Hand-over after the visit to the toy brand

They sell online only and want a robotic pet hedgehog for children, 200,000 a year. It should shuffle across a hard floor, curl up, stand on its head and turn somersaults. It answers to strokes on brow and belly and to a press on the nose, with sounds and lit eyes. The back has to feel soft, because their buyers' videos show children stroking it.

Their worries are parcels and returns. The toy travels in its retail box with no second carton. Most returns of their other toys are "dead on arrival" or "stopped working". Usually something broke inside when a child forced a moving part by hand, or a battery went in the wrong way round. Neither may harm this one.

What they asked for:

- Standing size, with everything that sticks out: at most 180 long, 150 wide and 130 mm high.
- Mass with batteries: at most 350 g, so that a small child can carry it.
- Supply: 6 V from ordinary AAA cells, which the family replaces.
- From standing to fully curled in no more than 2 s. Slower looks broken on video.
- After a somersault it should land on its feet, on wood, tile or laminate.
- It must still work after falling 1 m from a table onto a hard floor, nose first included.
- Toy safety standards apply. Anything that a child can grip must withstand a 67 N pull. The battery compartment must open only with a tool, and its fastener must stay with the cover.

It is used indoors and needs no protection from water. The buyer should only have to put in cells and switch it on.

The number of motors, how it moves, what it is made of and who makes it are all open.

**Design reasoning**

**One hinge for every trick**

Shuffling, curling, headstand and somersault look like four movements. Walking legs plus a tumbling drive would need two motors and two gearboxes, and one gearbox already takes about 73 mm of the toy's length. All four tricks can come from folding, though. I split the animal into a body (face, front legs, works) and a hood (back, tail, rear feet), joined by one hinge across the middle.

The hinge turns 111°, from standing to the point where the rear toes meet the front paws. For a shuffle it folds 30° and opens again. The rear feet have wheels that roll forward only, so folding draws the tail up and opening pushes the front ahead. I expect just under 20 mm a step. For the somersault it curls fully, which should bring the centre of mass about 4 mm ahead of the paws. It settles on paws and nose, and opening lifts the tail into the headstand and over.

The dome of the body has a radius of 58 about the hinge and the hood's room one of 60, so the gap stays 2 mm at every angle. With shells and fur, the toy stands about 160 long, 135 wide and 115 high.

**Where the cells go**

Four AAA cells give 6 V. Under the gearbox only about 7 mm are free, so there they would deepen the belly and bring it closer to the floor. I stand them side by side in the tail, 69 mm behind the hinge, where their weight also helps the toy over. The price is that the supply must cross the hinge. Two wires run through a hollow pivot on the right. At 111° they only twist, so no slip ring is needed.

Ribs beside each plus contact let a cell's pip through but hold off the flat end of a reversed cell. The door hooks in with four tabs and closes with a captive M2 screw in a brass insert.

**Torque at the hinge**

The hardest slow lift is the hood in the headstand. The cells need 0.046 kg × 9.81 × 0.069 m = 0.03 N m. The rest of the hood, some 125 g taken at 30 mm, adds 0.04. I need 0.07 N m.

A size 130 brushed motor, on these cells and behind its fuse, gives about 0.68 N mm at its best efficiency and 2.65 at stall. The train is a 9:30 crown stage, two of 10:44 and one of 9:31, together 222:1. At 60 % efficiency that makes 0.09 N m running and 0.35 at stall. No-load speed is 12,500 × 6 / 222.3 = 337°/s. At three quarters of that the full curl takes 0.44 s, and the controller eases it to 1.2 s.

A worm would save a stage. At about 50 % efficiency, followed by two spur stages of nearly 90 %, it would leave 0.06 N m. That is short of the 0.07, so every headstand would push the motor past its best efficiency. Meshing gears alternate between PA6 and acetal, so that like never runs on like.

**A child's hand on the hood**

The output gear drives through ten ramped dogs, held in by a 26 N spring. The dogs alone hold 26 N × 6.5 mm × tan(30° + 11°) = 0.15 N m. With the drag of teeth and rim on the sliding gear I estimate 0.25, and 0.20 to 0.33 as the grease varies. That is above the running torque and below stall. The potentiometer sits on the output shaft, behind the clutch, so the controller still knows the true angle after a slip. It cuts the motor after 0.5 s without movement. A resettable fuse should back it up if the motor itself stalls, but its 0.8 A trip only equals the stall current: it needs a lower one.

**The nose**

An eccentric on the output shaft moves the nose 2.4 mm as the hood turns, so it needs no motor of its own. The nose is also a button. Its switch closes after 1 mm, and at 1.2 mm the nose's flange lands on the acetal fork, so a fall bypasses the switch. I allow 250 N for that blow. The cam's own 8 mm journal stands right beside the eccentric. The bending moment is 250 × 3.7 × 19.4 / 23 = 780 N mm, or 290 MPa in a full 3 mm bar. With the flat I estimate 340 to 420 MPa, against a yield of 440. There is little in hand, and 250 N is too low: a 1 m fall brings 0.3 × 9.81 × 1 = 2.9 J, which that force absorbs only over 12 mm. A spring between fork and slider must let a blow drive the fork back onto the face frame, whose strength then has to be worked out.

**Feet and skin**

Each rear wheel has a 13 mm tyre and 16 ratchet teeth. It can roll back at most 13π / 16 = 2.6 mm before a hanging arm locks it. The arm needs no spring.

If the foot's cover held the wheel pin, a 67 N clamp on the tyre would load the cover's outer arm to about 100 MPa. So the pin, 1.5 × 12, sits in closed holes of the rear leg, which reaches down to the sole there. It is pushed in from outside once the wheel is in place, and the blind inner hole grips it. A downward pull puts 67 × 6.15 / 10.1 = 41 N on the outer hole. The webs before and behind it, both taken as 1 mm, see 41 / (2 × 1 × 1.9) = 11 MPa. I estimate a peak of 33, below the 40 or so that ABS stands. A sideways pull bends the foot's wall instead and is left to the test.

The front legs plug into the belly with oblong pegs, 9.4 × 8.2, and a push-on ring behind. A 67 N pull at the paw, 43 mm away, gives about 30 MPa at the root. I estimate a peak of 39, close to what ABS stands. The root is drawn sharp, though, which raises it: it needs a radius, then a new sum.

For the soft back I compared a rubber skin with spines and long-pile fabric. Two millimetres of rubber over some 300 cm² weighs about 55 g, all of it on the lifted side. Fabric is lighter and nicer to stroke. It is sewn from a flat cut with darts and glued to the outer shell, and its shorn hem is clamped between the two shells.

**Making it**

At 200,000 a year every plastic piece is injection moulded: ABS for shells, face, legs and gear case, acetal for most of what slides, PC for the eyes and TPE for the tyres. Walls are mostly 1.5 to 1.6 mm. The body's widest line lies on its seam, so dome and belly both leave their moulds. The rear legs' moulds need a slide each for the wheel pin's holes. Contacts are stamped and nickel plated, and the output shaft is turned from free-cutting steel. Motor, potentiometer, speaker, switches, LEDs, connectors, pins and screws are bought.

**Wires, assembly, repair**

Supply and motor plugs each have a series of their own, so on the main board no signal lead fits a 6 V socket. The two-way signal plugs do fit one another's sockets. Those carry 3.3 V only, but a mix-up makes a toy that behaves oddly, so the final test must run every function. Copper foils glued inside brow and belly sense the strokes through the plastic, each over one wire.

The gearbox is built lying in its right half. Legs, speaker and switch go into the belly, then the face, the gearbox on two locating pegs, and the board. The dome closes the body with four screws from below. The inner hood goes over it, the two pivots are pushed in from the sides, and the outer shell traps them. There are 33 tapping screws. A repair starts with the four screws under the hood's rim.

**Check against the brief**

- Size: met, about 160 × 135 × 115 against 180 × 150 × 130.
- Mass: 300 g estimated against 350, to be weighed on samples.
- 6 V from AAA cells: met.
- Curl within 2 s: met by calculation, 1.2 s.
- Shuffle, headstand and somersault onto its feet: to be tested on wood, tile and laminate. It has no balance control and depends on timing and floor grip. Left lying on its back, it probably won't right itself: the hood's shape must then change.
- Forced hood: not shown yet. Between the ends of the stroke the clutch slips, but the top of its range, 0.33 N m, puts 30 N on the last wheel's teeth, whose strength has to be worked out. It is also close to the motor's 0.35, so samples must confirm it. At the ends the stops take the force instead of the clutch: to be tested. So are the ratchet arms, with the wheels forced back.
- Reversed cell: met, the ribs keep its flat end 0.5 mm off the contact.
- 1 m fall: missed on paper nose first, where the output shaft would bend. To be tested with the sprung fork, and in all other directions. Some ribs and bosses have sharp roots, where cracks could start, and must get radii.
- 67 N pull: not shown for the front legs, whose pegs first need a radius at the root. To be tested on legs, nose, glued ears, fur, tyres, rear wheels and the hood's right pivot.
- Battery door: met, it needs a screwdriver and keeps its screw.
- Other toy safety requirements, small parts above all: to be tested.
- Retail box, no second carton: open. It must be designed, and dropped with the toy inside.
- Touch, sounds and lit eyes: wired, to be tested.
- Ready after cells and switch: met, nothing else is left to assemble.

**Stiff nose**

The model below still has the unsprung fork. That holds up its release: a fall could bend the shaft.

design.py (build123d, millimetres) builds the pieces and their assembly, and ends with product, the parts list, where each made piece names the folder of its shop programs. Its other words: bodies: what moves as one, the first standing still; joins: how the copies of a body hold; joints: a tree, each at 0 in the pose drawn; stops: copies that meet at the end of a range; couples: gears, screws, belts and cables; followers: pushed along until they touch; springs: their two ends; cables: drawn only; order: each copy with the way it comes from, and how far; show: about six seconds of the product at work; yearly: how many are made in a year; spec: the ratings, loads, sizes and flows of such a product; turn: leaves its place by turning; drives: what moves each axis. Part 1 of 3:

FILE: design.py
import math
import random
from functools import cache
from itertools import pairwise

from build123d import *
from build123d.topology import SkipClean


def sin(degrees):
    return math.sin(math.radians(degrees))


def cos(degrees):
    return math.cos(math.radians(degrees))


# The body and the hood each have a frame with its origin on the curl axis: x forward, y to the left, z up when the toy stands.
AXIS_HEIGHT = 63.9
BODY_PITCH = 44  # nose down
HOOD_PITCH = -34  # peak up
OPEN, CURL = BODY_PITCH - HOOD_PITCH, -33.2  # the hood's stroke: to standing, and to where the rear toes meet the front paws
DRAFT = 0.6
WALL = 1.6
PLAY = 0.15
LEAD_IN = 0.4
SHUT_OFF = 5  # the lean of windows in which the halves of a mould meet

# Tapping screws of 2 mm in moulded bosses
PILOT, CLEAR, BOSS, WELL = 1.6, 2.4, 4.2, 4.3
FOOT_T, RETAINER_T, ANKLE_CAP = 1.8, 1.2, 1.3  # what they clamp

# Wires
SUPPLY_WIRE, SIGNAL_WIRE, WIRE_ARCH = 1, 0.8, 3.3

# Body skin: side outline (x, z, fullness across), half width, and the snout that swells from it
DOME_R = 58
BODY_HALF = 44
DOME_FULL = 2.8
BODY_OUTLINE = [
    *[(DOME_R * cos(a), DOME_R * sin(a), DOME_FULL) for a in range(180, 44, -15)],
    (46.3, 34.5, 2.8), (49, 27, 2.75), (49, 19, 2.65), (49, 12, 2.5), (49.3, 6, 2.4), (49.6, 1, 2.3), (49, -3.5, 2.2), (46.6, -8.3, 2.15), (40, -11.7, 2.1), (32, -13.7, 2.1),
    (21, -18.5, 2.1), (7, -22, 2.2), (-10, -23, 2.3), (-28, -22.5, 2.4), (-43, -20, 2.5), (-52.5, -15, 2.6), (-57, -8, 2.7),
]
BODY_WIDEST = (12, 16)  # x, z; on the seam, so that dome and belly both leave their moulds
SNOUT, SNOUT_WIDE, SNOUT_HIGH, SNOUT_Z = 6.5, 17, 6.5, -1
SEAM = [(-70, 0), (-50, 0.5), (-30, 2.5), (-12, 6), (0, 9), (5.5, 11.5), (9, 15.5), (14, 17.3), (22, 17), (45, 16)]  # dome against belly
FACE_EDGE = [(35, -25), (33.2, -6), (32, 4.5), (31, 15), (32, 26), (35, 30), (41, 31), (47, 29), (70, 20)]
SEAM_GAP = 0.1

# Inside and underside of the belly
DOME_SCREWS = [(x, side * y, z) for x, y, z in ((11, 28, 24), (-29, 32, 14)) for side in (-1, 1)]  # z: where the dome's boss seats
SPEAKER_AT = (-30, 0, -18.6)
RETAINER_SCREWS = [(SPEAKER_AT[0], side * 14.5, -15) for side in (-1, 1)]
GRILLE_RINGS, GRILLE_SLOT, GRILLE_BRIDGE = (3.6, 6.8), 1.5, 1.6
SWITCH_X, SWITCH_SEAT, SWITCH_BOARD_Z = -45.6, -15.7, -11
SWITCH_WINDOW = (5, 11)
KNOB_LONG, KNOB_RIB, KNOB_RIB_PITCH = 3.8, (0.9, 0.4), 2  # its ribs stand just proud of the belly
SWITCH_BOARD, SWITCH_BOARD_CORNER = (8.4, 30, 1), 1.5
SWITCH_SCREWS = [(SWITCH_X, side * 11.5, SWITCH_BOARD_Z) for side in (-1, 1)]
SWITCH_PADS = [(SWITCH_X + 1.9 * (k - 1.5), -7.9) for k in range(4)]  # plus and minus out, minus and plus in
STOP_X, STOP_Z, STOP_WIDE = -53.6, -9, 9  # the hood's lug, which ends the opening stroke in the belly's groove
PATCH_X, PATCH = -7, (17, 15)  # the belly's touch zone
FOIL, FOIL_SIZE, FOIL_CORNER = 0.1, (16, 18), 6
BELLY_FOIL_Z = -20.6
BROW = (46.8, 0, 19.2)  # the other electrode lies inside the forehead, which the hood never covers

# Face, ears, nose
EYE_Y, EYE_Z, EYE_D = 21.6, 12.2, 10.6
LED_Y, LED_X = 21, 35.5
FRAME_BACK, FRAME_FRONT, FRAME_TOP, FRAME_ROUND = 28.5, 39.5, 28, 3
FACE_SCREWS = [(FRAME_FRONT - WALL, side * 13, 22) for side in (-1, 1)]
FRAME_SCREWS = [(24.3, side * 17.5, -4.5) for side in (-1, 1)]
BAY_X, BAY_HALF, BAY_TOP = 32.5, 11, 11.5
NOSE_SIZE, NOSE_TIP, NOSE_ROUND = (17, 8.6), 59.1, 4.5
NOSE_WALL, NOSE_WEB = 1.3, 1.3
FORK_X = 35  # the face that the nose switch stands on
FORK_TAIL = (8, 3)
NOSE_PINS = [(side * 5.5, 7.3) for side in (-1, 1)]
NOSE_BACK, NOSE_FLANGE, NOSE_FLOAT = 40, 1.5, 0.3
NOSE_PRESS = 1.2  # the switch closes after 1 and its rubber stem gives on; then the flange lands on the fork, which takes every blow
NOSE_PIN_END = NOSE_BACK + NOSE_FLANGE + NOSE_FLOAT
EAR_OUTLINE = [(34.5, 3.5), (31, 4), (27.3, 8), (23.4, 13.3), (21.2, 19), (21.4, 24), (24, 27.8), (28, 28.6), (32, 27), (35.5, 24), (36.5, 17), (36.5, 9)]
EAR_DISH = [(29.4, 8.6), (28, 9.9), (26.2, 13), (24.2, 18), (24, 22.5), (26, 25.2), (28.3, 24.3), (28.6, 20), (29.2, 14.5), (30, 10.5)]
EAR_ROOT, EAR_FLARE = (32, 41.3), 28  # x and y of the ear's face at its root, and its angle
EAR_PEG, EAR_PEG_Y = (25.5, 16.9, 3.5), 37.5  # x, z, diameter

# Front legs: sections down the leg (height, centre, half length, half width, fullness, depth of the toes' creases), from the curl axis, with the body pitched by LEG_LEAN
LEG_ROWS = [(-14, 14, 4.5, 4.5, 2, 0), (-17.3, 14, 7.8, 7.5, 2, 0), (-21, 13.9, 8.8, 8.3, 2, 0), (-24.5, 13.5, 8.1, 7.7, 2, 0), (-27.2, 12.5, 6.1, 6.2, 2, 0), (-29.7, 11.9, 4.9, 5.1, 2, 0),
            (-33.2, 11.2, 4.9, 5.1, 2, 0), (-37.2, 10.7, 5, 5.2, 2, 0), (-41.3, 10.4, 5.1, 5.4, 2, 0), (-45.5, 10.4, 5.4, 5.9, 2.1, 0), (-49.2, 10.9, 5.8, 6.6, 2.2, 0),
            (-52.2, 12.9, 5.6, 7.1, 2.4, 0.4), (-55.2, 15.3, 5.3, 7.5, 2.5, 0.9), (-58, 17.1, 4.8, 7.5, 2.5, 1.1), (-60.5, 17.7, 3.9, 6.8, 2.4, 1), (-62.2, 17.7, 2.5, 5.2, 2.3, 0.6), (-63, 17.6, 0.9, 2.8, 2, 0.1)]
LEG_Y, SHOULDER_Z, LEG_SPLAY, LEG_LEAN = 34, -21, 7.5, 41
SHIN_SLOT, SHIN_SLOT_AT = (23.2, 3.8), (12, -36.6)  # long and wide; its floor and its middle
SHOULDER_CORE = (16, 0, -26.9)  # here the slot is deeper
SHOULDER_POCKET, SHOULDER_POCKET_AT = (4.6, 2.6), (8.6, -38, -21.3)  # in the seat, behind the peg
PAW_PAD, PAW_PAD_AT, PAW_PAD_SLOPE = (10.4, 7.4), (16.2, -54.7), 25  # wide and long; the middle rear toe enters it in the full curl
# Peg and shin bear 67 N across the paw, the pull of the toy standards.
LEG_PEG, LEG_PEG_SIZE, LEG_PEG_Y, LEG_GRIP = (24.6, -5.8), (9.4, 8.2, 3), (25.9, 39), 0.08  # x and z; long, high and corner
LEG_SOCKET_Y = LEG_PEG_Y[0] - 1.4  # the outside of the socket's floor
LEG_SOCKET_LIP = 0.4  # the radius of the socket's mouth, under the shoulder
LEG_SPIGOT, PUSH_RING = (4, 2.4), (9, 0.25)  # diameter and length

# Gear train (module, pinion, wheel), from the motor to the output: 222 to 1
CROWN, FIRST, SECOND, LAST = (0.6, 9, 30), (0.5, 10, 44), (0.5, 10, 44), (0.7, 9, 31)
RATIO = math.prod(wheel / pinion for _, pinion, wheel in (CROWN, FIRST, SECOND, LAST))
SHIFT, BACKLASH = 0.4, 0.1
PIN_A = (LAST[0] * (LAST[1] + LAST[2]) / 2 * cos(160), LAST[0] * (LAST[1] + LAST[2]) / 2 * sin(160))  # x, z
PIN_B = (PIN_A[0] + FIRST[0] * (FIRST[1] + FIRST[2]) / 2 * cos(48), PIN_A[1] + FIRST[0] * (FIRST[1] + FIRST[2]) / 2 * sin(48))
GEAR_PIN, PIN_A_Y, PIN_B_Y = 2, (-3.1, 20.9), (2, 18)
PINION_X = -24.4
CROWN_Y, SECOND_Y, THIRD_Y, OUTPUT_Y = 5.8, 7.1, 10.2, 13.8  # the right face of each wheel
WHEEL_FACE, OUTPUT_FACE = 2.5, 4.6
CROWN_DISC, CROWN_DEEP = (20.4, 1), 1.3
CROWN_TOOTH = [(8.9, 1.3, 0.44), (10.1, 1.9, 0.22)]  # at each end: radius, width at the root and at the tip
GEAR_BORE, END_FLOAT = GEAR_PIN + 0.06, 0.05  # with the crown gear thrust back through both floats, its contact ratio is 1.3
# Cam, potentiometer and hub go on the shaft's flat, and the axle on the boss with its blunt corner, in one position only.
SHAFT_D, SHAFT_FLAT, SHAFT_Y, SHAFT_CHAMFER = 3, 1, (-12, 28), 0.3  # the flat from the axis
BOSS_AF, BOSS_BLUNT, BOSS_END, HUB_D = 6, 2.7, 26, 7.2
CAM_R, CAM_THROW, CAM_ANGLE, CAM_JOURNAL = 4.5, 1.5, 50, 8
# A blow on the nose lands on the cam: its bearing stands right beside the eccentric, and the shaft has no groove between its two bearings.
CAM_Y = (-4.8, -2.2, 1.8)  # the journal's end and the eccentric's two faces
CAM_BEARING_Y, CAM_PLAY = -2.5, 0.2  # the bearing's mouth, and its play across and at its floor

# Slip clutch, greased like the gears: a spring presses the output gear's dogs into the hub with 26 N. With the drag of teeth and rim on the sliding gear
# they ride out either way at 0.25 N m (0.2 to 0.33 for a friction of 0.12 to 0.28), before the motor stalls at 0.35
DOGS, DOG_R, DOG_TOP, DOG_HIGH, DOG_FLANK = 10, (5.4, 7.6), 0.8, 0.6, 30
GEAR_WEB = 2
HUB_GATE_FLAT = 0.6  # on the flange's rim: it keeps the gate's stub off the gear
CLIP_GROOVE, CLIP_D, CLIP_T, GROOVE_WIDE = 1.9, 4.5, 0.5, 0.55  # DIN 6799
CLUTCH_SPRING_Y, CLUTCH_SPRING_D, CLUTCH_SPRING_WIRE, CLUTCH_SPRING_FREE, CLUTCH_SPRING_COILS = (CAM_Y[2], OUTPUT_Y), 4.7, 0.8, 15.4, 9

# Gear case and main board
SPLIT_Y, CASE_RIGHT, CASE_LEFT, CASE_WALL = 2.2, -5.5, 18.6, 1.5  # the split, and the inner faces
CASE_BACK, CASE_FRONT, CASE_LOW, CASE_HIGH = -26.6, 13.6, -13.6, 28.4
CASE_FILLET, CASE_ROUND = CASE_WALL / 2, 2  # where floors and walls meet, inside and outside
MOTOR_BAY = (25.1, 20.3, 15.3)  # the can of a 130 motor, with play
MOTOR_WINDOW = (15.8, 3.3)  # for its terminals: high, and deep in each half
SNOUT_X, SNOUT_LOW, SNOUT_TOP = 20, 1.8, 18.4
CASE_SCREWS = [(-22.6, -9.6), (-22.6, 24.4), (9.6, 24.4), (-43, 18.2)]
CASE_FEET = [(-13, -12.5, -11), (9.9, -12.5, -11), (-13, 25, -11)]
CASE_PEG, CASE_PEG_OFF = 2, (0, -5.6, 5.6)  # a peg of the belly beside two of the feet lines the output up with the pivots
CASE_PEGS = [(x + off, y, z) for (x, y, z), off in zip(CASE_FEET, CASE_PEG_OFF) if off]
BOARD_Z, BOARD_T = 33, 1.2
BOARD_X, BOARD_Y, BOARD_CORNER = (-28, 18), (-9, 21), 3
BOARD_SCREWS = [(-17, 11), (5, 11)]
# Supply and motor each have a series of their own, so that no signal lead fits a socket of the 6 V rail.
SOCKETS = {"supply": (-3, -4.8, 0, 2, "XH"), "speaker": (-11, -5.5, 0, 2, "PH"), "angle": (6, -5.5, 0, 3, "PH"), "motor": (-24, -3.5, 90, 2, "EH"), "right eye": (14.5, -3, 90, 2, "PH"),
           "nose": (14.5, 6, 90, 2, "PH"), "left eye": (14.5, 15, 90, 2, "PH"), "brow": (7.8, 18, 0, 2, "PH"), "belly": (-24.5, 16, 90, 2, "PH")}  # x, y, turn, ways, series
JST_PINS = {"PH": (2, 0.5, 0.75), "XH": (2.5, 0.64, 1), "EH": (2.5, 0.64, 1)}  # pitch, pin, hole
JST_BODY = {"PH": (1.95, 1.7, 2.8, 6), "XH": (2.45, 2.35, 3.4, 7), "EH": (2.5, 1.6, 2.2, 6)}  # ends, front and back from the pins; height
JST_MATED = {"PH": 8, "XH": 9.8, "EH": 8.1}  # the plug's top over the board
SOCKET_WALL, SOCKET_FLOOR = 0.5, 1.5
TILT_PINS = [(-1.5, 17.6), (0.5, 17.6)]
POT = (11, 12, 2.6)
POT_Y = CASE_RIGHT - CASE_WALL
POT_FLOAT, POT_HOLE = 0.4, 6.2  # its room along the shaft, and the hole in the wall behind its rotor
# The clips behind cam and hub keep the clutch spring's force within the shaft; the third keeps the potentiometer between its ribs.
CLIP_Y = (CAM_Y[0] - CLIP_T, BOSS_END, POT_Y - POT[2] - POT_FLOAT - CLIP_T)
GROOVE_Y = (CLIP_Y[0], CLIP_Y[1] + CLIP_T - GROOVE_WIDE, CLIP_Y[2])

# Nose slider and its spring
SLIDER_HALF, BAR_LOW, BAR_HIGH = 1.8, 6.5, 11.3
STRUT_LOW, FOLLOWER_T = 3.5, 4.3  # ahead of the cam the bar is deeper: it bears 250 N on the nose
FOLLOWER_X = CAM_R + CAM_THROW * cos(CAM_ANGLE + OPEN)
FINGER_X = (21.2, 26.2)
SPRING_X, SPRING_Z, SPRING_D, SPRING_WIRE, SPRING_FREE, SPRING_COILS = (3, SNOUT_X - CASE_WALL), 14.3, 4, 0.35, 20, 10

# Pivots
AXLE_D, AXLE_KEY, GUIDE_D, GUIDE_HEAD, GUIDE_LONG = 9.6, (2.6, 7), 8, 12, 11
GUIDE_SLIT = 1.6  # the supply wires are laid in sideways
LUG_R, LUG_Y, PIVOT_FLANGE, PIVOT_END = 8.6, 49, 15, 53.6
SIDE_SCREWS = [(side * 7.8, -37, 0) for side in (-1, 1)]

# Hood
ROOM_R, ROOM_HALF, ROOM_FULL = DOME_R + 2, BODY_HALF + 2.3, 3
RIM_Z = -16
FLANGE_Z = RIM_Z + WALL
INNER_EDGE = [(2.6, RIM_Z - 3), (3.4, -7), (0.5, 8), (-3, 66)]  # it leans 3 deg or more, so that the mould can shut on it
OUTER_CENTRE = (-14, -20)
OUTER_HALF = 56
SHELL_TOP = 65.9  # the shell's top is flat, 0.6 under the fur, which leaves room for the sprue's stub
OUTER_OUTLINE = [(-82.5, -20, 2.5), (-81.8, 0, 2.5), (-80.8, 22, 2.5), (-76.5, 42, 2.55), (-61, 55.5, 2.7), (-40, 63.5, 2.9), (-16, 66.5, 3.1), (10, 64.5, 3.2), (31, 55, 3.2), (48, 39, 3.1),
                 (59, 14, 3), (63, -20, 2.9), (45, -55, 2.7), (-10, -72, 2.6), (-68, -55, 2.5)]
HOOD_EDGE = [(4.5, FLANGE_Z), (11, -7.5), (15.5, 1), (17, 14), (20, 26), (25, 34), (34, 37.5), (48, 37), (75, 32)]
HOOD_SCREWS = [(x, side * y, -10) for x, y in ((-14, 50.7), (-42, 46.5)) for side in (-1, 1)]
RIM_WINDOWS = [(x, side * y) for x, y in ((-34, 50.2), (-29, 51)) for side in (-1, 1)]

# Fur: the outline that its tips reach, and the locks that the pile falls into
FUR_OUTLINE = [(-94, -20, 2.4), (-97, 4, 2.4), (-97, 24, 2.4), (-89, 44, 2.4), (-66, 65, 2.5), (-34, 77, 2.6), (9, 79, 2.8), (40, 67, 3), (60, 47, 3), (76, 14, 3), (80, -20, 3)]
FUR_HALF = 67
KNIT = 0.3
HEM, HEM_T = 1.2, 1.4  # along the shell's edge the pile is shorn so wide and so short
FUR_SEED = 4
LOCK_WIDE, LOCK_ROWS, LOCK_GAP, LOCK_LEAN = 6.2, 17, 0.35, 30
LOCK_SLIM = 2.5  # a lock's root reaches so many times its half width from its middle, at most
UNDERCOAT = 0.5  # share of the pile's height that is dense

# Battery bay: four AAA cells (IEC R03, 10.5 x 44.5) on an arc
CELL_D, CELL_LONG, CELL_PITCH, CELL_X, CELL_ARC = 10.3, 44.3, 12, -68.6, 7
CELLS = [(CELL_X + CELL_PITCH * sin(CELL_ARC) * outer, side * CELL_PITCH * (0.5 + cos(CELL_ARC) * outer)) for side, outer in ((-1, 1), (-1, 0), (1, 0), (1, 1))]
BORE_D, BORE_LINK = 11.8, 5.4  # at the mouth
DOOR_T, DOOR_HALF = 3, 26.5
DOOR_Z = RIM_Z + DOOR_T
BAY_TOP_WALL = 1.3
BAY_WEB = (9, 15)  # width and top of the web from each bore to the wall before it
# The door's screw stays in the door: its thread is driven once through the narrower hole, in which its waist then slides. It holds in a brass insert.
DOOR_SCREW = (-75.8, 0, RIM_Z + 1.8)
CAPTIVE, CAPTIVE_WAIST, CAPTIVE_HEAD, CAPTIVE_HOLE = (2, 8), (1.4, 5), (4, 1.6), 1.7  # M2; diameter and length
INSERT_D, INSERT_LONG, INSERT_Z = 3, 4, DOOR_Z + 3.5
DOOR_TABS = [(CELL_X + ahead, side * y) for ahead, y in ((6.6, 11), (7.9, 20)) for side in (-1, 1)]  # on the door's front edge, which they hook into the shell
DOOR_TAB_X, DOOR_TAB_WIDE, DOOR_TAB_T, DOOR_TAPER = (-1.3, 1.8), 4, 1.4, 0.3  # root and tip from that edge
STRIP_T, STRIP_WIDE, STRIP_SLOT, STRIP_REACH, STRIP_STUB = 0.4, 4.6, (2.6, 1.6), CELL_PITCH / 2 + 3, 2
STAKE_SPREAD, STAKE_HEAD = 1, 0.45  # the studs that hold the contacts are melted down to such heads
TAG_X, TAG_HIGH, TAG_BEND, TAG_HOLE, TAG_HOLE_Z, TAG_ROOM = 9.2, 5.2, 0.4, 0.6, 3.5, 0.4  # the end contacts' solder tags stand up through the roof
GUARD, GUARD_GAP = (4.4, 1.2, 0.9), 5.6  # ribs beside each plus contact let a cell's pip (0.8 at least) reach it, but not the flat end of a reversed cell
FUSE, FUSE_LEAD = (7.4, 3, 5.1, 0.5), 4  # across, thick, pitch, wire
CELL_SPRING, CELL_SPRING_FREE, CELL_SPRING_D, CELL_SPRING_WIRE, CELL_SPRING_COILS = 4, 6.5, 3.4, 0.35, 5
BAY_END = DOOR_Z + 2 * STRIP_T + CELL_LONG + CELL_SPRING
BAY_ROOF = BAY_END + BAY_TOP_WALL
PH_PITCH, (PH_END, PH_FRONT, PH_BACK, _) = JST_PINS["PH"][0], JST_BODY["PH"]
PH_WIDE = PH_PITCH + 2 * PH_END  # a two-way socket
INLINE_AT, INLINE_TAIL = (CELL_X, 6, BAY_ROOF + PH_BACK), 4  # the battery socket lies between two ribs on the roof

# Rear feet, from the heel and the sole
HEEL_X, FOOT_Y, SOLE_Z = -65.4, 35.5, -30.4
ANKLE_H = RIM_Z - SOLE_Z
ANKLE_ROWS = [(0, -0.1, 14.6, 7.7), (3, 0, 14.4, 7.5), (6, 0.1, 13.8, 7.3), (8.5, 0.2, 12.3, 7.05), (10.4, 0.27, 11, 6.8), (12.3, 0.34, 10.2, 6.6), (ANKLE_H, 0.4, 9.9, 6.5)]  # height, back, front, half width
TOES = [(0, 17.6, 7.6), (-4.7, 15.2, 7), (4.7, 15.2, 7)]  # across, tip, height
TOE_RAMP = (14, 20)  # from here the sole rises to the toes' tips, at this angle
SOLE_PAD, SOLE_PAD_BACK, SOLE_PAD_HIGH = [(12.8, 0, 2.4), (12.2, -4.4, 1.6), (12.2, 4.4, 1.6)], 11.4, 0.35  # its lobes: x, y, radius
HUB_BLISTER = (5.8, 2.2, 0.9)  # y, radius, height
COVER_T, COVER_SCREW = 2.2, (13.8, 0, 1.2)
HEEL_END = 6.3  # up to here the leg itself reaches down to the sole, round the wheel's pin; the cover begins just ahead
# The wheel encloses the heel, so that the toy stands on its tyres through the whole curl, high enough to tip over its paws
WHEEL_AT, WHEEL_D, TREAD, WHEEL_ROOM = (4.5, COVER_T), 13, 5.2, 4
HEEL_WINDOW, HEEL_WINDOW_X = 9.85, (-1.7, 1.8)  # its width at the foot, and from where to where its edges lean
WHEEL_RIM, RIM_BEAD, TYRE_STRETCH = 10.4, (11, 1.4), 0.3
BEAD_GAP, TYRE_GROOVE = 4, 11.4  # the gate's stub stands in a gap of the bead, clear of the tyre
TREAD_Y = -WHEEL_ROOM + 0.3 + TREAD / 2
RATCHET_R, RATCHET_ROOT, RATCHET_TEETH, RATCHET_WIDE = 4.8, 4, 16, 2.3
PAWL_AT, PAWL_ANGLE, AXLE_PIN, WHEEL_PIN, PIN_REACH = (7.4, 9.4), 18, 1.5, 12, 5.25  # its end meets the ratchet at that angle above the front
ANKLE_PEG = (5, 5.2, 4.5)  # from the heel, diameter, height

# Motor, size 130
DC_MOTOR_D = 20.1  # can diameter
DC_MOTOR_FLATS = 15.1  # thickness over the can's flats
DC_MOTOR_BODY = 25  # length of the can and its end cap
DC_MOTOR_CAP = 5  # length of the end cap
DC_MOTOR_TABS = 3  # length of the terminals behind it
DC_MOTOR_SHAFT = 2
DC_MOTOR_SHAFT_L = 9  # shaft's end from the front
DC_MOTOR_BOSS = 6.1  # boss round the shaft, diameter
DC_MOTOR_BOSS_H = 1.6  # boss height

# Loudspeaker
SPEAKER_D = 20  # outside diameter
SPEAKER_H = 4  # depth over all
SPEAKER_RIM = 1.6  # width of the gasket on the rim
SPEAKER_RIM_H = 0.5  # gasket thickness
SPEAKER_TRAY = 2  # basket depth, rim to floor
SPEAKER_FLOOR = 14.6  # diameter of the basket's floor
SPEAKER_CUP = 10  # magnet cup diameter
SPEAKER_VENT = 1.6  # vents in the floor

# Slide switch
SLIDE_SWITCH_L = 8.5  # body length along the travel
SLIDE_SWITCH_W = 3.7  # body width
SLIDE_SWITCH_H = 3.5  # body height, along the lever
SLIDE_SWITCH_LEVER = 2  # how far the lever stands out
SLIDE_SWITCH_LEVER_X = 2  # lever size along the travel
SLIDE_SWITCH_LEVER_Y = 1.5  # lever size across
SLIDE_SWITCH_TRAVEL = 2  # travel from one position to the next
SLIDE_SWITCH_PINS = [[-2.5, 0], [0, 0], [2.5, 0]]  # pins' places on the board, x and y
SLIDE_SWITCH_PIN = 0.6  # pin width

# Tactile switch with a rubber stem
TACT_SWITCH_W = 6  # body, both ways
TACT_SWITCH_H = 5  # height of the button's top over the board
TACT_SWITCH_HB = 3.5  # height of the body over the board
TACT_SWITCH_FLOOR = 1.3  # where the stem stands
TACT_SWITCH_BUTTON = 3.5  # button diameter
TACT_SWITCH_PY = 4.5  # terminals apart along y
TACT_SWITCH_LEG = 0.7  # terminal width
TACT_SWITCH_SPAN = 9  # width over the terminals

UP, DOWN, LEFT, RIGHT, AHEAD, BACK = (0, 0, 1), (0, 0, -1), (0, 1, 0), (0, -1, 0), (1, 0, 0), (-1, 0, 0)


# ---------------------------------------------------------------- shapes that several pieces use

def post(at, d, length, way=UP, draft=DRAFT):
    """A round boss or hole, d across at its start, that narrows along its way."""
    place = Plane(at, z_dir=way)
    return Solid.make_cone(d / 2, d / 2 - length * math.tan(math.radians(draft)), length, place) if draft else Solid.make_cylinder(d / 2, length, place)


def slab(x0, x1, y0, y1, z0, z1):
    return Solid.make_box(abs(x1 - x0), abs(y1 - y0), abs(z1 - z0), Plane((min(x0, x1), min(y0, y1), min(z0, z1))))


def rib(x0, x1, y0, y1, z0, z1, way=UP, draft=DRAFT):
    """A slab that narrows along its way."""
    with BuildPart() as drafted:
        foot = slab(x0, x1, y0, y1, z0, z1).faces().sort_by(Axis((0, 0, 0), way))[0]
        extrude(-foot, abs(Vector(x1 - x0, y1 - y0, z1 - z0).dot(Vector(way))), taper=draft)
    return drafted.part.solid()


def skin(rings):
    """A smooth solid through closed rings of points."""
    return Solid.make_loft([Wire([Edge.make_spline(ring, periodic=True, parameters=list(range(len(ring) + 1)))]) for ring in rings])


def oval(a, b, full, count=24):
    """Points on a superellipse."""
    ways = [(cos(360 * k / count), sin(360 * k / count)) for k in range(count)]
    return [(a * c / r, b * s / r) for c, s in ways for r in [(abs(c) ** full + abs(s) ** full) ** (1 / full)]]


def inset(outline, by):
    """A clockwise outline, moved inward."""
    moved = []
    for before, here, after in zip(outline[-1:] + outline[:-1], outline, outline[1:] + outline[:1]):
        way = (Vector(here[:2]) - Vector(before[:2])).normalized() + (Vector(after[:2]) - Vector(here[:2])).normalized()
        way = way.normalized() * by
        moved.append((here[0] + way.Y, here[1] - way.X, *here[2:]))
    return moved


def barrel(outline, half, centre=(0, 0), drift=(0, 0), swell=None, draft=0):
    """A side outline (x, z, fullness) that shrinks towards its centre on both sides, as a superellipse does."""
    rings = []
    for turn in (-82, -73, -63, -52, -41, -30, -20, -12, -6, 0, 6, 12, 20, 30, 41, 52, 63, 73, 82):
        y = half * sin(turn) / (cos(turn) ** DOME_FULL + abs(sin(turn)) ** DOME_FULL) ** (1 / DOME_FULL)
        ring = []
        for x, z, full in outline:
            k = (1 - abs(y / half) ** full) ** (1 / full)
            x += swell(x, y, z) if swell else 0
            u, w = (c + k * (v - c) + d * (1 - k) ** 2 for v, c, d in zip((x, z), centre, drift))
            ring.append((u, y * (1 - w * math.tan(math.radians(draft)) / half), w))
        rings.append(ring)
    return skin(rings)


def across(points, y0=-90, y1=90, curve=()):
    """A prism along y. Its side outline runs smoothly through curve, then straight through points."""
    with BuildPart() as prism:
        with BuildSketch(Plane.XZ.offset(-y0)):
            with BuildLine():
                if curve:
                    Spline(*curve)
                    Polyline(curve[-1], *points, curve[0])
                else:
                    Polyline(*points, close=True)
            make_face()
        extrude(amount=y1 - y0, dir=LEFT)
    return prism.part.solid()


def side_plane(y):
    """A sketch plane whose axes are x and z; its normal points to the right."""
    return Plane.XZ.offset(-y)


@cache
def body_skin(depth=0):
    """The body's outside, or the surface that lies so deep under it."""
    def snout(x, y, z):
        return SNOUT * math.exp(-(y / SNOUT_WIDE) ** 2 - ((z - SNOUT_Z) / SNOUT_HIGH) ** 2) * (x > 0)
    return barrel(inset(BODY_OUTLINE, depth), BODY_HALF - depth, drift=BODY_WIDEST, swell=snout)


def under_seam(lift=0):
    return across([(99, SEAM[-1][1]), (99, -99), (-99, -99), (-99, lift)], curve=[(x, z + lift) for x, z in SEAM])


def face_zone(grow=0):
    edge = inset(FACE_EDGE + [(70, -25)], -grow)[:-1]
    return across([(99, edge[-1][1]), (99, -99), (edge[0][0], -99)], curve=edge)


def buried(features, within):
    """Bosses and ribs, ended inside the wall that they stand on."""
    return [solid for feature in features for solid in feature.intersect(within).solids()]


@cache
def outer_skin(depth=0):
    return barrel(inset(OUTER_OUTLINE, depth), OUTER_HALF - depth, OUTER_CENTRE, draft=DRAFT)


@cache
def hood_room(grow=0, low=RIM_Z - 2):
    """The room in which the body turns: a barrel about the curl axis, on a drafted skirt."""
    radius, half, rings = ROOM_R + grow, ROOM_HALF + grow, []
    for z in (low, low / 2, *(radius * sin(a) for a in (0, 8, 17, 26, 35, 44, 53, 62, 70, 78, 86))):
        high, lean = max(z, 0), z * math.tan(math.radians(1)) * (1 - max(z, 0) / radius)
        wide, long = half * (1 - (high / radius) ** ROOM_FULL) ** (1 / ROOM_FULL), math.sqrt(radius ** 2 - high ** 2)
        ring = []
        for u, v in oval(1, 1, ROOM_FULL):
            x = math.sqrt(max((radius * (1 - abs(v * wide / half) ** ROOM_FULL) ** (1 / ROOM_FULL)) ** 2 - high ** 2, 0)) * (abs(u) > 1e-9)
            ring.append((math.copysign(x, u) * (1 - lean / long), v * (wide - lean), z))
        rings.append(ring)
    return skin(rings)


def mirrored(piece):
    with BuildPart() as other:
        add(piece)
        mirror(about=Plane.XZ, mode=Mode.REPLACE)
    return other.part


# ---------------------------------------------------------------- body: dome, belly, face, ears, nose, front legs

def ear_peg(side, more=0):
    return post((EAR_PEG[0], side * 37, EAR_PEG[1]), EAR_PEG[2] + more, 6 + 30 * more, (0, side, 0), 0)


def make_dome():
    with BuildPart() as dome:
        add(body_skin())
        add(body_skin(WALL), mode=Mode.SUBTRACT)
        add(under_seam(SEAM_GAP), mode=Mode.SUBTRACT)
        add(face_zone(SEAM_GAP), mode=Mode.SUBTRACT)
        add(buried([post(at, BOSS - 0.2, 32, draft=-DRAFT) for at in DOME_SCREWS], body_skin(WALL / 2)))
        add([post(at, PILOT, 12) for at in DOME_SCREWS], mode=Mode.SUBTRACT)
        add([ear_peg(side, 0.1) for side in (-1, 1)], mode=Mode.SUBTRACT)
    return dome.part


def keyed_peg(place, d, flat, length, lead_in):
    """A drafted peg with a flat that keeps it from turning."""
    with BuildPart() as peg:
        with BuildSketch(place):
            Circle(d / 2)
            with Locations((flat + d, 0)):
                Rectangle(2 * d, d, mode=Mode.SUBTRACT)
        extrude(amount=length, taper=DRAFT)
        if lead_in:
            chamfer(peg.faces().sort_by(Axis(place.origin, place.z_dir))[-1].edges(), LEAD_IN)
    return peg.part


def leg_peg(side, socket=False):
    """The oblong peg of a front leg, or its socket in the belly, whose floor the spigot passes."""
    (x, z), (long, high, corner), grip = LEG_PEG, LEG_PEG_SIZE, LEG_GRIP * socket
    with BuildPart() as peg:
        with BuildSketch(Plane((x, side * LEG_PEG_Y[1], z), x_dir=AHEAD, z_dir=(0, -side, 0))):
            RectangleRounded(long - grip, high - grip, corner - grip / 2)
        extrude(amount=LEG_PEG_Y[1] - LEG_PEG_Y[0] - (0 if socket else 0.2), taper=DRAFT)
        if not socket:
            chamfer(peg.faces().sort_by(Axis((0, 0, 0), (0, -side, 0)))[-1].edges(), LEAD_IN)
        add(post((x, side * (LEG_SOCKET_Y - LEG_SPIGOT[1]), z), LEG_SPIGOT[0] + socket, LEG_SPIGOT[1] + 3, (0, side, 0), 0))  # for the push-on ring
    return peg.part


def leg_block(side, more=0):
    """What surrounds a front leg's socket."""
    (x, z), (long, high, _) = LEG_PEG, LEG_PEG_SIZE
    return rib(x - long / 2 - WALL - more, x + long / 2 + WALL + more, side * (LEG_SOCKET_Y - more), side * BODY_HALF, -16, z + high / 2 + 2 + more)


def stop_groove(grow=0):
    return rib(-64, STOP_X + 2.4 + grow, -STOP_WIDE / 2 - 1 - grow, STOP_WIDE / 2 + 1 + grow, -22, STOP_Z + grow, draft=1)


def grille():
    with BuildPart() as slots:
        with BuildSketch(Plane((SPEAKER_AT[0], 0, -26))):
            for radius in GRILLE_RINGS[::-1]:
                Circle(radius + GRILLE_SLOT / 2)
                Circle(radius - GRILLE_SLOT / 2, mode=Mode.SUBTRACT)
            Rectangle(GRILLE_BRIDGE, 20, mode=Mode.SUBTRACT)
        extrude(amount=7)
    return slots.part


def switch_window():
    with BuildPart() as window:
        with BuildSketch(Plane((SWITCH_X, 0, -24))):
            RectangleRounded(*SWITCH_WINDOW, 1)
        extrude(amount=24 + SWITCH_SEAT + 0.5)
    return window.part


def guide_notch(more=0):
    return post((0, -46, 0), GUIDE_D + 0.3 + more, 16, LEFT, 0) + rib(-GUIDE_D / 2 - 0.3 - more / 2, GUIDE_D / 2 + 0.3 + more / 2, -47, -39, 0, 14, DOWN)


def axle_bore():
    return post((0, 38, 0), AXLE_D + 0.25, 10, LEFT, 0)


def make_belly():
    floor = -25
    with BuildPart() as belly:
        add(body_skin())
        add(body_skin(WALL), mode=Mode.SUBTRACT)
        add(under_seam(), mode=Mode.INTERSECT)
        add(face_zone(SEAM_GAP), mode=Mode.SUBTRACT)
        seats = [*RETAINER_SCREWS, *SWITCH_SCREWS, *FRAME_SCREWS, *CASE_FEET, *SIDE_SCREWS]
        inside = [post(at, BOSS, at[2] - floor, DOWN, -DRAFT) for at in seats]
        inside += [post((x, y, z + 1), WELL + 2.2, z + 1 - floor, DOWN, -DRAFT) for x, y, z in DOME_SCREWS]
        inside += [leg_block(side) for side in (-1, 1)]
        inside += [post(at, CASE_PEG + 1.2, at[2] - floor, DOWN, -DRAFT) for at in CASE_PEGS]
        inside += [post((*SPEAKER_AT[:2], floor), SPEAKER_D + 2.4, SPEAKER_AT[2] + 0.9 - floor, draft=0) - post((*SPEAKER_AT[:2], floor), SPEAKER_D - 3, 10, draft=0)]
        inside += [rib(SWITCH_X - 3.7, SWITCH_X + 3.7, -7, 7, floor, SWITCH_SEAT), stop_groove(1.3)]
        inside += [rib(SIDE_SCREWS[0][0], SIDE_SCREWS[1][0], SIDE_SCREWS[0][1] - 0.9, SIDE_SCREWS[0][1] + 0.9, -16, 0)]  # saddle of the wire guide
        inside += [post((PATCH_X, 0, floor), 25, BELLY_FOIL_Z - floor, draft=0)]  # flat for the belly electrode
        add(buried(inside, body_skin(WALL / 2)))
        add(post((0, BODY_HALF - 1.5, 0), AXLE_D + 4, 3.2, LEFT, 0))  # thrust collar
        add(axle_bore(), mode=Mode.SUBTRACT)
        add([shape for x, y, z in CASE_PEGS for shape in (post((x, y, z), CASE_PEG, FOOT_T, draft=0), post((x, y, z + FOOT_T), CASE_PEG, 0.8, draft=30))])
        add([post(at, PILOT, 5.6, DOWN) for at in seats], mode=Mode.SUBTRACT)
        for x, y, z in DOME_SCREWS:
            add([post((x, y, z - WALL), WELL, z - floor, DOWN, -DRAFT), post((x, y, z - 2), CLEAR, 4, draft=0), post((x, y, z), BOSS, 2, draft=0)], mode=Mode.SUBTRACT)
        add([post(SPEAKER_AT, SPEAKER_D + 0.2, 2, draft=0), grille(), switch_window(), stop_groove(), guide_notch()], mode=Mode.SUBTRACT)
        add([ear_peg(side, 0.1) for side in (-1, 1)], mode=Mode.SUBTRACT)
        add([leg_peg(side, socket=True) for side in (-1, 1)], mode=Mode.SUBTRACT)
        fillet([edge for edge in belly.edges(Select.NEW) if abs(edge.center().Y) > LEG_PEG_Y[0] + 1], LEG_SOCKET_LIP)
        with BuildSketch(Plane((PATCH_X, 0, floor))) as patch:
            Ellipse(*PATCH)
        add(extrude(patch.sketch, 8, mode=Mode.PRIVATE) - body_skin(0.25), mode=Mode.SUBTRACT)
    return belly.part


@cache
def eye_plane(side):
    """On the face, at the middle of an eye, looking out."""
    point, normal = max(body_skin().find_intersection_points(Axis((0, side * EYE_Y, EYE_Z), AHEAD)), key=lambda hit: hit[0].X)
    return Plane(point, x_dir=normal.cross(Vector(UP)), z_dir=normal if normal.X > 0 else -normal)


def eye_seat(side, more=0):
    return post(eye_plane(side).from_local_coords((0, 0, -3)), EYE_D + 6 * math.tan(math.radians(28)) + 0.1 + more, 5, eye_plane(side).z_dir, 28)


def nose_opening(more=0):
    with BuildPart() as opening:
        with BuildSketch(Plane.YZ.offset(46)):
            Ellipse(NOSE_SIZE[0] / 2 + 0.35 + more, NOSE_SIZE[1] / 2 + 0.35 + more)
        extrude(amount=14)
    return opening.part


def make_face_mask():
    with BuildPart() as face:
        add(body_skin())
        add(body_skin(WALL), mode=Mode.SUBTRACT)
        add(face_zone(), mode=Mode.INTERSECT)
        with BuildSketch(Plane.YZ.offset(BROW[0])) as land:  # flat for the brow electrode
            with Locations(BROW[1:]):
                RectangleRounded(FOIL_SIZE[1] + 1, FOIL_SIZE[0] + 1, FOIL_CORNER + 0.5)
        add(buried([extrude(land.sketch, 5, mode=Mode.PRIVATE), *(post((FRAME_FRONT, y, z), BOSS, 12, AHEAD, -DRAFT) for _, y, z in FACE_SCREWS)], body_skin(WALL / 2)))
        add([post((FRAME_FRONT, y, z), PILOT, 7, AHEAD) for _, y, z in FACE_SCREWS], mode=Mode.SUBTRACT)
        add([eye_seat(-1), eye_seat(1), nose_opening()], mode=Mode.SUBTRACT)
    return face.part


def make_eye():
    """A translucent lens with a raised rim, glued into its conical seat from behind."""
    r, flank = EYE_D / 2, math.tan(math.radians(28))
    with BuildPart() as eye:
        with BuildSketch(Plane.XZ):
            with BuildLine():
                Polyline((r - 0.5, 0.35), (r - 0.35 * flank, 0.35), (r + 2 * flank, -2), (r + 2 * flank, -2.6), (r - 1, -2.6), (r - 2, -1.1), (0, -0.8), (0, 0.8))
                ThreePointArc((0, 0.8), (2, 0.65), (r - 1.6, 0.2))
                Line((r - 1.6, 0.2), (r - 0.5, 0.35))
            make_face()
        revolve(axis=Axis.Z)
    return eye.part


def frame_block(depth):
    """The face frame's outside, or what lies so deep inside it. Its wall goes evenly round every corner."""
    back = FRAME_BACK - (depth > 0)
    with BuildPart() as bay:  # for the nose fork
        add(rib(BAY_X - depth, 45, -BAY_HALF - 0.3 - depth, BAY_HALF + 0.3 + depth, -30, BAY_TOP + 0.3 + depth, BACK, 1))
        fillet(bay.edges() - bay.edges().group_by(Axis.X)[-1], WALL / 2 + depth)
    with BuildPart() as block:
        add(body_skin(WALL + 0.4 + depth))
        add(across([(back, -30), (back, FRAME_TOP + 0.3 - depth), (FRAME_FRONT - depth, FRAME_TOP - depth), (FRAME_FRONT - depth, -30)]), mode=Mode.INTERSECT)
        fillet(block.edges() - block.edges().group_by(Axis.X, tol_digits=1)[0], FRAME_ROUND - depth)
        add(bay.part, mode=Mode.SUBTRACT)
        fillet(block.edges(Select.NEW), 1.5 * WALL - depth)
    return block.part


def make_face_frame():
    wide, high = FORK_TAIL
    with BuildPart() as frame:
        add(frame_block(0))
        add(frame_block(WALL), mode=Mode.SUBTRACT)
        for x, y, z in FRAME_SCREWS:
            add(buried([rib(x - 3, FRAME_FRONT - 1, math.copysign(BAY_HALF + 1, y), y + math.copysign(4, y), z, z + FOOT_T, BACK, 0.5)], body_skin(WALL + 1.2)))
            add([post((x, y, z - 1), CLEAR, 4, draft=0), slab(x - 4, x, y - CLEAR / 2, y + CLEAR / 2, z - 1, z + 3)], mode=Mode.SUBTRACT)
        add(slab(FRAME_BACK, BAY_X - 1, -wide / 2 - 1.5, wide / 2 + 1.5, -high / 2 - 1.5, high / 2 + 1.5))  # guide of the fork
        add(slab(FRAME_BACK - 1, BAY_X + 1, -wide / 2 - PLAY, wide / 2 + PLAY, -high / 2 - PLAY, high / 2 + PLAY), mode=Mode.SUBTRACT)
        for side in (-1, 1):
            add([post((LED_X + 1, side * LED_Y, EYE_Z), 5.4, 2, AHEAD, 0), post((FRAME_FRONT, side * LED_Y, EYE_Z), 8.4, 1.5, AHEAD, 0) - post((FRAME_FRONT, side * LED_Y, EYE_Z), 6.2, 2, AHEAD, 0)])
            add(post((LED_X, side * LED_Y, EYE_Z), 3.1, 6, AHEAD, 0), mode=Mode.SUBTRACT)
            add(post((FRAME_BACK, side * 8, 0), 2.6, 6, AHEAD, 0), mode=Mode.SUBTRACT)  # the nose switch's leads
        add([post((x - 1, y, z), CLEAR, 4, AHEAD, 0) for x, y, z in FACE_SCREWS], mode=Mode.SUBTRACT)
        add([leg_block(side, 0.5) for side in (-1, 1)], mode=Mode.SUBTRACT)
    return frame.part


def nose_bean(depth=0):
    """A round-ended plug, stretched to the nose's width."""
    r, base = NOSE_SIZE[1] / 2 - depth, NOSE_TIP - NOSE_ROUND
    with BuildPart() as bean:
        with BuildSketch():
            with BuildLine():
                Polyline((NOSE_TIP - depth, 0), (NOSE_BACK - depth, 0), (NOSE_BACK - depth, r + (base - NOSE_BACK) * math.tan(math.radians(DRAFT))), (base, r))
                Spline((base, r), (base + (NOSE_ROUND - depth) * sin(45), r * cos(45)), (NOSE_TIP - depth, 0), tangents=((1, -math.tan(math.radians(DRAFT))), (0, -1)))
            make_face()
        revolve(axis=Axis.X)
    return bean.part.transform_geometry(Matrix([[1, 0, 0, 0], [0, (NOSE_SIZE[0] / 2 - depth) / r, 0, 0], [0, 0, 1, 0], [0, 0, 0, 1]]))


def make_nose():
    web = Plane((NOSE_TIP, -NOSE_WEB / 2, 0), z_dir=(-sin(0.5), -cos(0.5), 0))
    with BuildPart() as hollow:  # on both sides of the web that presses the switch
        add(nose_bean(NOSE_WALL))
        split(bisect_by=web)
        fillet(hollow.faces().filter_by(web).edges().sort_by(Axis.X)[1:], NOSE_WALL / 2)
        mirror(about=Plane.XZ)
    with BuildPart() as nose:
        with BuildSketch(Plane.YZ.offset(NOSE_BACK)):
            with Locations((0, 2.4)):
                RectangleRounded(NOSE_SIZE[0] + 2, 15.4, 3)
            with Locations(*NOSE_PINS):
                Circle(1.85, mode=Mode.SUBTRACT)
        extrude(amount=NOSE_FLANGE)
        add(nose_bean() & slab(NOSE_BACK + NOSE_FLANGE, 70, -20, 20, -20, 20))
        fillet(nose.faces().filter_by(Plane.YZ).sort_by(Axis.X)[-1].inner_wires().sort_by(SortBy.LENGTH)[-1].edges(), NOSE_WALL / 2)
        add(hollow.part, mode=Mode.SUBTRACT)
    return nose.part


def make_nose_fork():
    (wide, high), stop = FORK_TAIL, NOSE_BACK - NOSE_PRESS
    with BuildPart() as fork:
        with BuildSketch(Plane.YZ.offset(FORK_X)):
            Polygon((-4.4, -4.4), (4.4, -4.4), (5.6, 2), (8.4, 5), (8.4, 10), (-8.4, 10), (-8.4, 5), (-5.6, 2), align=None)
            fillet(vertices(), 1)
        extrude(amount=-1.5)
        add(slab(FINGER_X[0] - 2.5, FORK_X - 1, -wide / 2, wide / 2, -high / 2, high / 2))
        add(slab(FINGER_X[0] + 0.02, FINGER_X[1] - 0.02, -SLIDER_HALF, SLIDER_HALF, -3, 3), mode=Mode.SUBTRACT)
        add([slab(FORK_X, stop, -2.5, 2.5, side * (TACT_SWITCH_W / 2 - 0.02), side * 4.4) for side in (-1, 1)])  # with the pins' shoulders, these two stop the nose
        add([slab(FORK_X, FORK_X + 2.5, side * (TACT_SWITCH_W / 2 + 0.1), side * 4.2, -1.2, 1.2) for side in (-1, 1)])  # with the nose, these four ribs shut the switch in
        for y, z in NOSE_PINS:
            add([post((FORK_X, y, z), BOSS + 0.6, stop - FORK_X, AHEAD), post((FORK_X, y, z), 3.4, NOSE_PIN_END - FORK_X, AHEAD, 0)])
            add(post((FORK_X, y, z), PILOT, 8, AHEAD, 0), mode=Mode.SUBTRACT)
    return fork.part


def ear_layer(outline, rows):
    slope = math.tan(math.radians(EAR_FLARE))
    return skin([[(x, -EAR_ROOT[1] - slope * (EAR_ROOT[0] - x) - out, z) for x, z in inset(outline, by)] for by, out in rows])


def make_right_ear():
    with BuildPart() as ear:
        add(ear_layer(EAR_OUTLINE, [(-0.2, -9), (-0.15, -7), (-0.1, -5), (-0.05, -3.2), (0.1, -1.7), (0.5, -0.7), (1.1, -0.15), (1.8, 0)]))
        add(ear_layer(EAR_DISH, [(0.55, -1.3), (0.25, -1), (0, -0.5), (-0.25, 0.3), (-0.45, 1.2)]), mode=Mode.SUBTRACT)
        add(body_skin(-0.05), mode=Mode.SUBTRACT)
        add(face_zone(0.2), mode=Mode.SUBTRACT)
        add(post((EAR_PEG[0], -EAR_PEG_Y, EAR_PEG[1]), EAR_PEG[2], 5.2, RIGHT, 0))
    return ear.part


def make_left_ear():
    return mirrored(make_right_ear())


def leg_frame():
    """The right leg, splayed about its shoulder. Its z is upright when the body is pitched by LEG_LEAN."""
    return Pos(0, -LEG_Y, SHOULDER_Z) * Rot(-LEG_SPLAY, 0, 0) * Pos(0, 0, -SHOULDER_Z)


def leaning(shape):
    return shape.rotate(Axis.Y, LEG_LEAN)


def shoulder_pocket():
    with BuildPart() as pocket:
        with BuildSketch(Plane(SHOULDER_POCKET_AT, x_dir=UP, z_dir=LEFT)):
            SlotOverall(*SHOULDER_POCKET)
        extrude(amount=12, taper=-DRAFT)
    return pocket.part

@cache
def make_right_leg():
    rings = [[(middle + u - crease * (k in (2, 22)), v, z) for k, (u, v) in enumerate(oval(long, wide, full))] for z, middle, long, wide, full, crease in LEG_ROWS]
    with BuildPart() as pad:  # the sole's pad; its floor follows the instep
        with BuildSketch(Plane.YZ.offset(PAW_PAD_AT[0] + 2)):
            with Locations((0, PAW_PAD_AT[1])):
                SlotOverall(*PAW_PAD)
        extrude(amount=-14, taper=-1)
        split(bisect_by=Plane((PAW_PAD_AT[0], 0, PAW_PAD_AT[1]), z_dir=(cos(PAW_PAD_SLOPE), 0, sin(PAW_PAD_SLOPE))), keep=Keep.BOTTOM)
    with BuildPart() as hollow:  # open to the rear
        with BuildSketch(Plane.YZ.offset(SHIN_SLOT_AT[0])):
            with Locations((0, SHIN_SLOT_AT[1])):
                SlotOverall(*SHIN_SLOT, rotation=90)
        extrude(amount=-12, taper=-2)
        add(post(SHOULDER_CORE, SHIN_SLOT[1] - 0.4, 5, BACK, -2))
        add([pad.part, *(post((16.6, y, z), 2, 6, BACK, -2) for y, z in ((-3.6, -59.7), (0, -60.7), (3.6, -59.7)))])
    with BuildPart() as leg:
        add(skin(rings).moved(leg_frame()))
        add([hollow.part.moved(leg_frame()), leaning(body_skin(-0.05)), shoulder_pocket()], mode=Mode.SUBTRACT)
        add(leaning(leg_peg(-1)))
        add(leaning(post((LEG_PEG[0], LEG_SPIGOT[1] - LEG_SOCKET_Y, LEG_PEG[1]), 2.2, 17, RIGHT, DRAFT)), mode=Mode.SUBTRACT)
    return leg.part


def make_left_leg():
    return mirrored(make_right_leg())


def make_side_piece():
    """The cap over the wire guide; its tongue closes the notch in the belly's wall."""
    y = SIDE_SCREWS[0][1]
    with BuildPart() as cap:
        with BuildSketch(side_plane(y + 3)):
            Circle(GUIDE_D / 2 + 1.8)
            Rectangle(2 * SIDE_SCREWS[1][0] + 5.2, 2 * WALL)
        extrude(amount=6)
        add(across([(-4, 0), (-4, 7.6), (4, 9.6), (4, 0)], -BODY_HALF + 0.9, -BODY_HALF + 2.5))
        add(post((0, y, 0), GUIDE_D + 3.6, 5, RIGHT, 0) & slab(-4, 4, -50, 0, 0, 9))
        add([slab(-20, 20, -50, 0, -10, 0), post((0, -46, 0), GUIDE_D + 0.3, 16, LEFT, 0)], mode=Mode.SUBTRACT)
        add([slab(side * 3.95, side * 4.5, -50, y - 3, -1, 1.4) for side in (-1, 1)], mode=Mode.SUBTRACT)
        add([post((x, y, -1), CLEAR, 4, draft=0) for x, y, _ in SIDE_SCREWS] + [post((x, y, WALL), WELL, 6, draft=0) for x, y, _ in SIDE_SCREWS], mode=Mode.SUBTRACT)
    return cap.part


def make_speaker_retainer():
    top, arm = RETAINER_SCREWS[0][2] - SPEAKER_AT[2], RETAINER_SCREWS[1][1]
    with BuildPart() as retainer:
        with BuildSketch(Plane.XY.offset(top)):
            SlotCenterToCenter(2 * arm, 5.6, rotation=90)
            with Locations((0, arm), (0, -arm)):
                Circle(CLEAR / 2, mode=Mode.SUBTRACT)
        extrude(amount=RETAINER_T)
        add(post((0, 0, top + RETAINER_T), SPEAKER_D, top + RETAINER_T - 2 * SPEAKER_RIM_H, DOWN))
        add(post((0, 0, top + RETAINER_T), SPEAKER_D - 2.9, top + RETAINER_T, DOWN, -DRAFT), mode=Mode.SUBTRACT)
    return retainer.part


def make_switch_slider():
    wide, long = SWITCH_WINDOW[0] - 0.5, SWITCH_WINDOW[1] - SLIDE_SWITCH_TRAVEL - 3.4
    with BuildPart() as slider:
        with BuildSketch():
            RectangleRounded(6.6, 14.4, 1)
        extrude(amount=1)
        with BuildSketch():
            RectangleRounded(wide, long, 0.8)
        extrude(amount=-KNOB_LONG, taper=1)
        with BuildSketch(Plane.XY.offset(-KNOB_LONG)):
            with GridLocations(0, KNOB_RIB_PITCH, 1, 3):
                SlotOverall(wide - 0.9, KNOB_RIB[0])
        extrude(amount=-KNOB_RIB[1], taper=15)
        add(slab(-SLIDE_SWITCH_LEVER_Y / 2 + 0.02, SLIDE_SWITCH_LEVER_Y / 2 - 0.02, -SLIDE_SWITCH_LEVER_X / 2, SLIDE_SWITCH_LEVER_X / 2, -1.9, 2), mode=Mode.SUBTRACT)
    return slider.part


def make_electrode():
    with BuildPart() as foil:
        with BuildSketch():
            RectangleRounded(*FOIL_SIZE, FOIL_CORNER)
        extrude(amount=FOIL)
    return foil.part


def make_switch_board():
    with BuildPart() as board:
        with BuildSketch():
            RectangleRounded(*SWITCH_BOARD[:2], SWITCH_BOARD_CORNER)
            with Locations(*[(0, y) for _, y, _ in SWITCH_SCREWS]):
                Circle(1.1, mode=Mode.SUBTRACT)
            with Locations(*[(x - SWITCH_X, -y) for x, y in SWITCH_PADS], *[(0, x) for x, _ in SLIDE_SWITCH_PINS]):
                Circle(0.45, mode=Mode.SUBTRACT)
        extrude(amount=SWITCH_BOARD[2])
    return board.part


def socket_pins(name):
    x, y, turn, ways, series = SOCKETS[name]
    pitch = JST_PINS[series][0]
    return [(x + (k - (ways - 1) / 2) * pitch * cos(turn), y + (k - (ways - 1) / 2) * pitch * sin(turn)) for k in range(ways)]


def make_main_board():
    with BuildPart() as board:
        with BuildSketch():
            with Locations((sum(BOARD_X) / 2, sum(BOARD_Y) / 2)):
                RectangleRounded(BOARD_X[1] - BOARD_X[0], BOARD_Y[1] - BOARD_Y[0], BOARD_CORNER)
            with Locations(*BOARD_SCREWS):
                Circle(1.1, mode=Mode.SUBTRACT)
            for name, (*_, series) in SOCKETS.items():
                with Locations(*socket_pins(name)):
                    Circle(JST_PINS[series][2] / 2, mode=Mode.SUBTRACT)
            with Locations(*TILT_PINS):
                Circle(0.45, mode=Mode.SUBTRACT)
        extrude(amount=BOARD_T)
    return board.part


# ---------------------------------------------------------------- gearbox and pivots; round pieces are built along z, which is the toy's y

def gear_outline(module, count, shift):
    """Involute teeth of 20 deg, the first along x. Pinions are shifted out and have stub tips."""
    pitch = module * count / 2
    base, root, tip = pitch * cos(20), pitch + module * (shift - 1.25), pitch + module * (shift + (0.85 if shift > 0 else 1))

    def half(radius):
        involute = lambda angle: math.tan(angle) - angle
        thick = module * (math.pi / 2 + 2 * shift * math.tan(math.radians(20))) - BACKLASH / 2
        return math.degrees(thick / (2 * pitch) + involute(math.radians(20)) - involute(math.acos(min(base / radius, 1))))

    start = max(base, root)
    with BuildSketch() as teeth:
        with BuildLine():
            for k in range(count):
                at = lambda radius, side, tooth=k: (radius * cos(360 * tooth / count + side * half(radius)), radius * sin(360 * tooth / count + side * half(radius)))
                for side in (-1, 1):
                    ThreePointArc(at(start, side), at((start + tip) / 2, side), at(tip, side))
                    if start > root:
                        Line(at(root, side), at(start, side))
                Line(at(tip, -1), at(tip, 1))
                Line(at(root, 1), at(root, -1, k + 1))
        make_face()
    return teeth.sketch


def make_motor_pinion():
    with BuildPart() as pinion:
        extrude(gear_outline(CROWN[0], CROWN[1], SHIFT), 4.5)
        Cylinder(DC_MOTOR_SHAFT / 2 - 0.02, 20, mode=Mode.SUBTRACT)
    return pinion.part


def make_crown_gear():
    with BuildPart() as tooth:
        for radius, root, tip in CROWN_TOOTH:
            with BuildSketch(Plane.YZ.offset(radius)):
                Polygon((-root / 2, 0), (-tip / 2, -CROWN_DEEP), (tip / 2, -CROWN_DEEP), (root / 2, 0), align=None)
        loft(ruled=True)
    across_disc, thick = CROWN_DISC
    with BuildPart() as crown:
        Cylinder(across_disc / 2, thick, align=(Align.CENTER, Align.CENTER, Align.MIN))
        with PolarLocations(0, CROWN[2], 180 / CROWN[2]):
            add(tooth.part)
        extrude(Pos(0, 0, thick) * gear_outline(*FIRST[:2], SHIFT), THIRD_Y - END_FLOAT - CROWN_Y - thick)
        add(post((0, 0, 0), 4, CROWN_Y - SPLIT_Y - 2 * END_FLOAT, DOWN, 0))
        Cylinder(GEAR_BORE / 2, 30, mode=Mode.SUBTRACT)
    return crown.part


def cluster(wheel, pinion, length):
    with BuildPart() as gear:
        extrude(gear_outline(wheel[0], wheel[2], -SHIFT), WHEEL_FACE)
        with BuildSketch(Plane.XY.offset(WHEEL_FACE)):
            Circle(wheel[0] * wheel[2] / 2 - 2.2)
            Circle(4.4, mode=Mode.SUBTRACT)
        extrude(amount=-1, mode=Mode.SUBTRACT)
        extrude(Pos(0, 0, WHEEL_FACE) * gear_outline(pinion[0], pinion[1], SHIFT), length - WHEEL_FACE)
        Cylinder(GEAR_BORE / 2, 30, mode=Mode.SUBTRACT)
    return gear.part


def make_second_gear():
    return cluster(FIRST, SECOND, OUTPUT_Y - 0.3 - SECOND_Y)


def make_third_gear():
    return cluster(SECOND, LAST, CASE_LEFT - END_FLOAT - THIRD_Y)


def dogs(more=0):
    """The clutch's ramped teeth, as they stand on the output gear's web."""
    top, foot = DOG_TOP / 2 + more, DOG_TOP / 2 + more + DOG_HIGH / math.tan(math.radians(DOG_FLANK))
    with BuildPart() as dog:
        with BuildSketch(Plane.YZ.offset(DOG_R[0] - more)):
            Polygon((-foot, GEAR_WEB), (foot, GEAR_WEB), (top, GEAR_WEB + DOG_HIGH), (-top, GEAR_WEB + DOG_HIGH), align=None)
        extrude(amount=DOG_R[1] + 0.3 - DOG_R[0])
    return [dog.part.rotate(Axis.Z, 360 * k / DOGS) for k in range(DOGS)]


def make_output_gear():
    """It is centred on the rim of the hub's flange, and slides along it when the clutch slips."""
    with BuildPart() as gear:
        extrude(gear_outline(LAST[0], LAST[2], -SHIFT), OUTPUT_FACE)
        add(post((0, 0, GEAR_WEB), 2 * DOG_R[1] + 0.1, OUTPUT_FACE, draft=0), mode=Mode.SUBTRACT)
        add(dogs())
        Cylinder(SHAFT_D / 2 + 0.12, 30, mode=Mode.SUBTRACT)
    return gear.part


def keyed_hexagon(more, z0, z1):
    """The output boss, or with play its socket: a drafted hexagon with one blunt corner."""
    with BuildPart() as bar:
        with BuildSketch(Plane.XY.offset(z0)):
            RegularPolygon((BOSS_AF + more) / 2, 6, major_radius=False)
            with Locations((BOSS_BLUNT + more / 2, 0)):
                Rectangle(BOSS_AF, BOSS_AF, align=(Align.MIN, Align.CENTER), mode=Mode.SUBTRACT)
        extrude(amount=z1 - z0, taper=0.5)
    return bar.part


def flatted_bar(more, z0, z1, draft=0):
    """The output shaft's section, or a hole for it."""
    with BuildPart() as bar:
        with BuildSketch(Plane.XY.offset(z0)):
            Circle((SHAFT_D + more) / 2)
            with Locations((SHAFT_FLAT + more / 2, 0)):
                Rectangle(SHAFT_D, SHAFT_D, align=(Align.MIN, Align.CENTER), mode=Mode.SUBTRACT)
        extrude(amount=z1 - z0, taper=draft)
    return bar.part
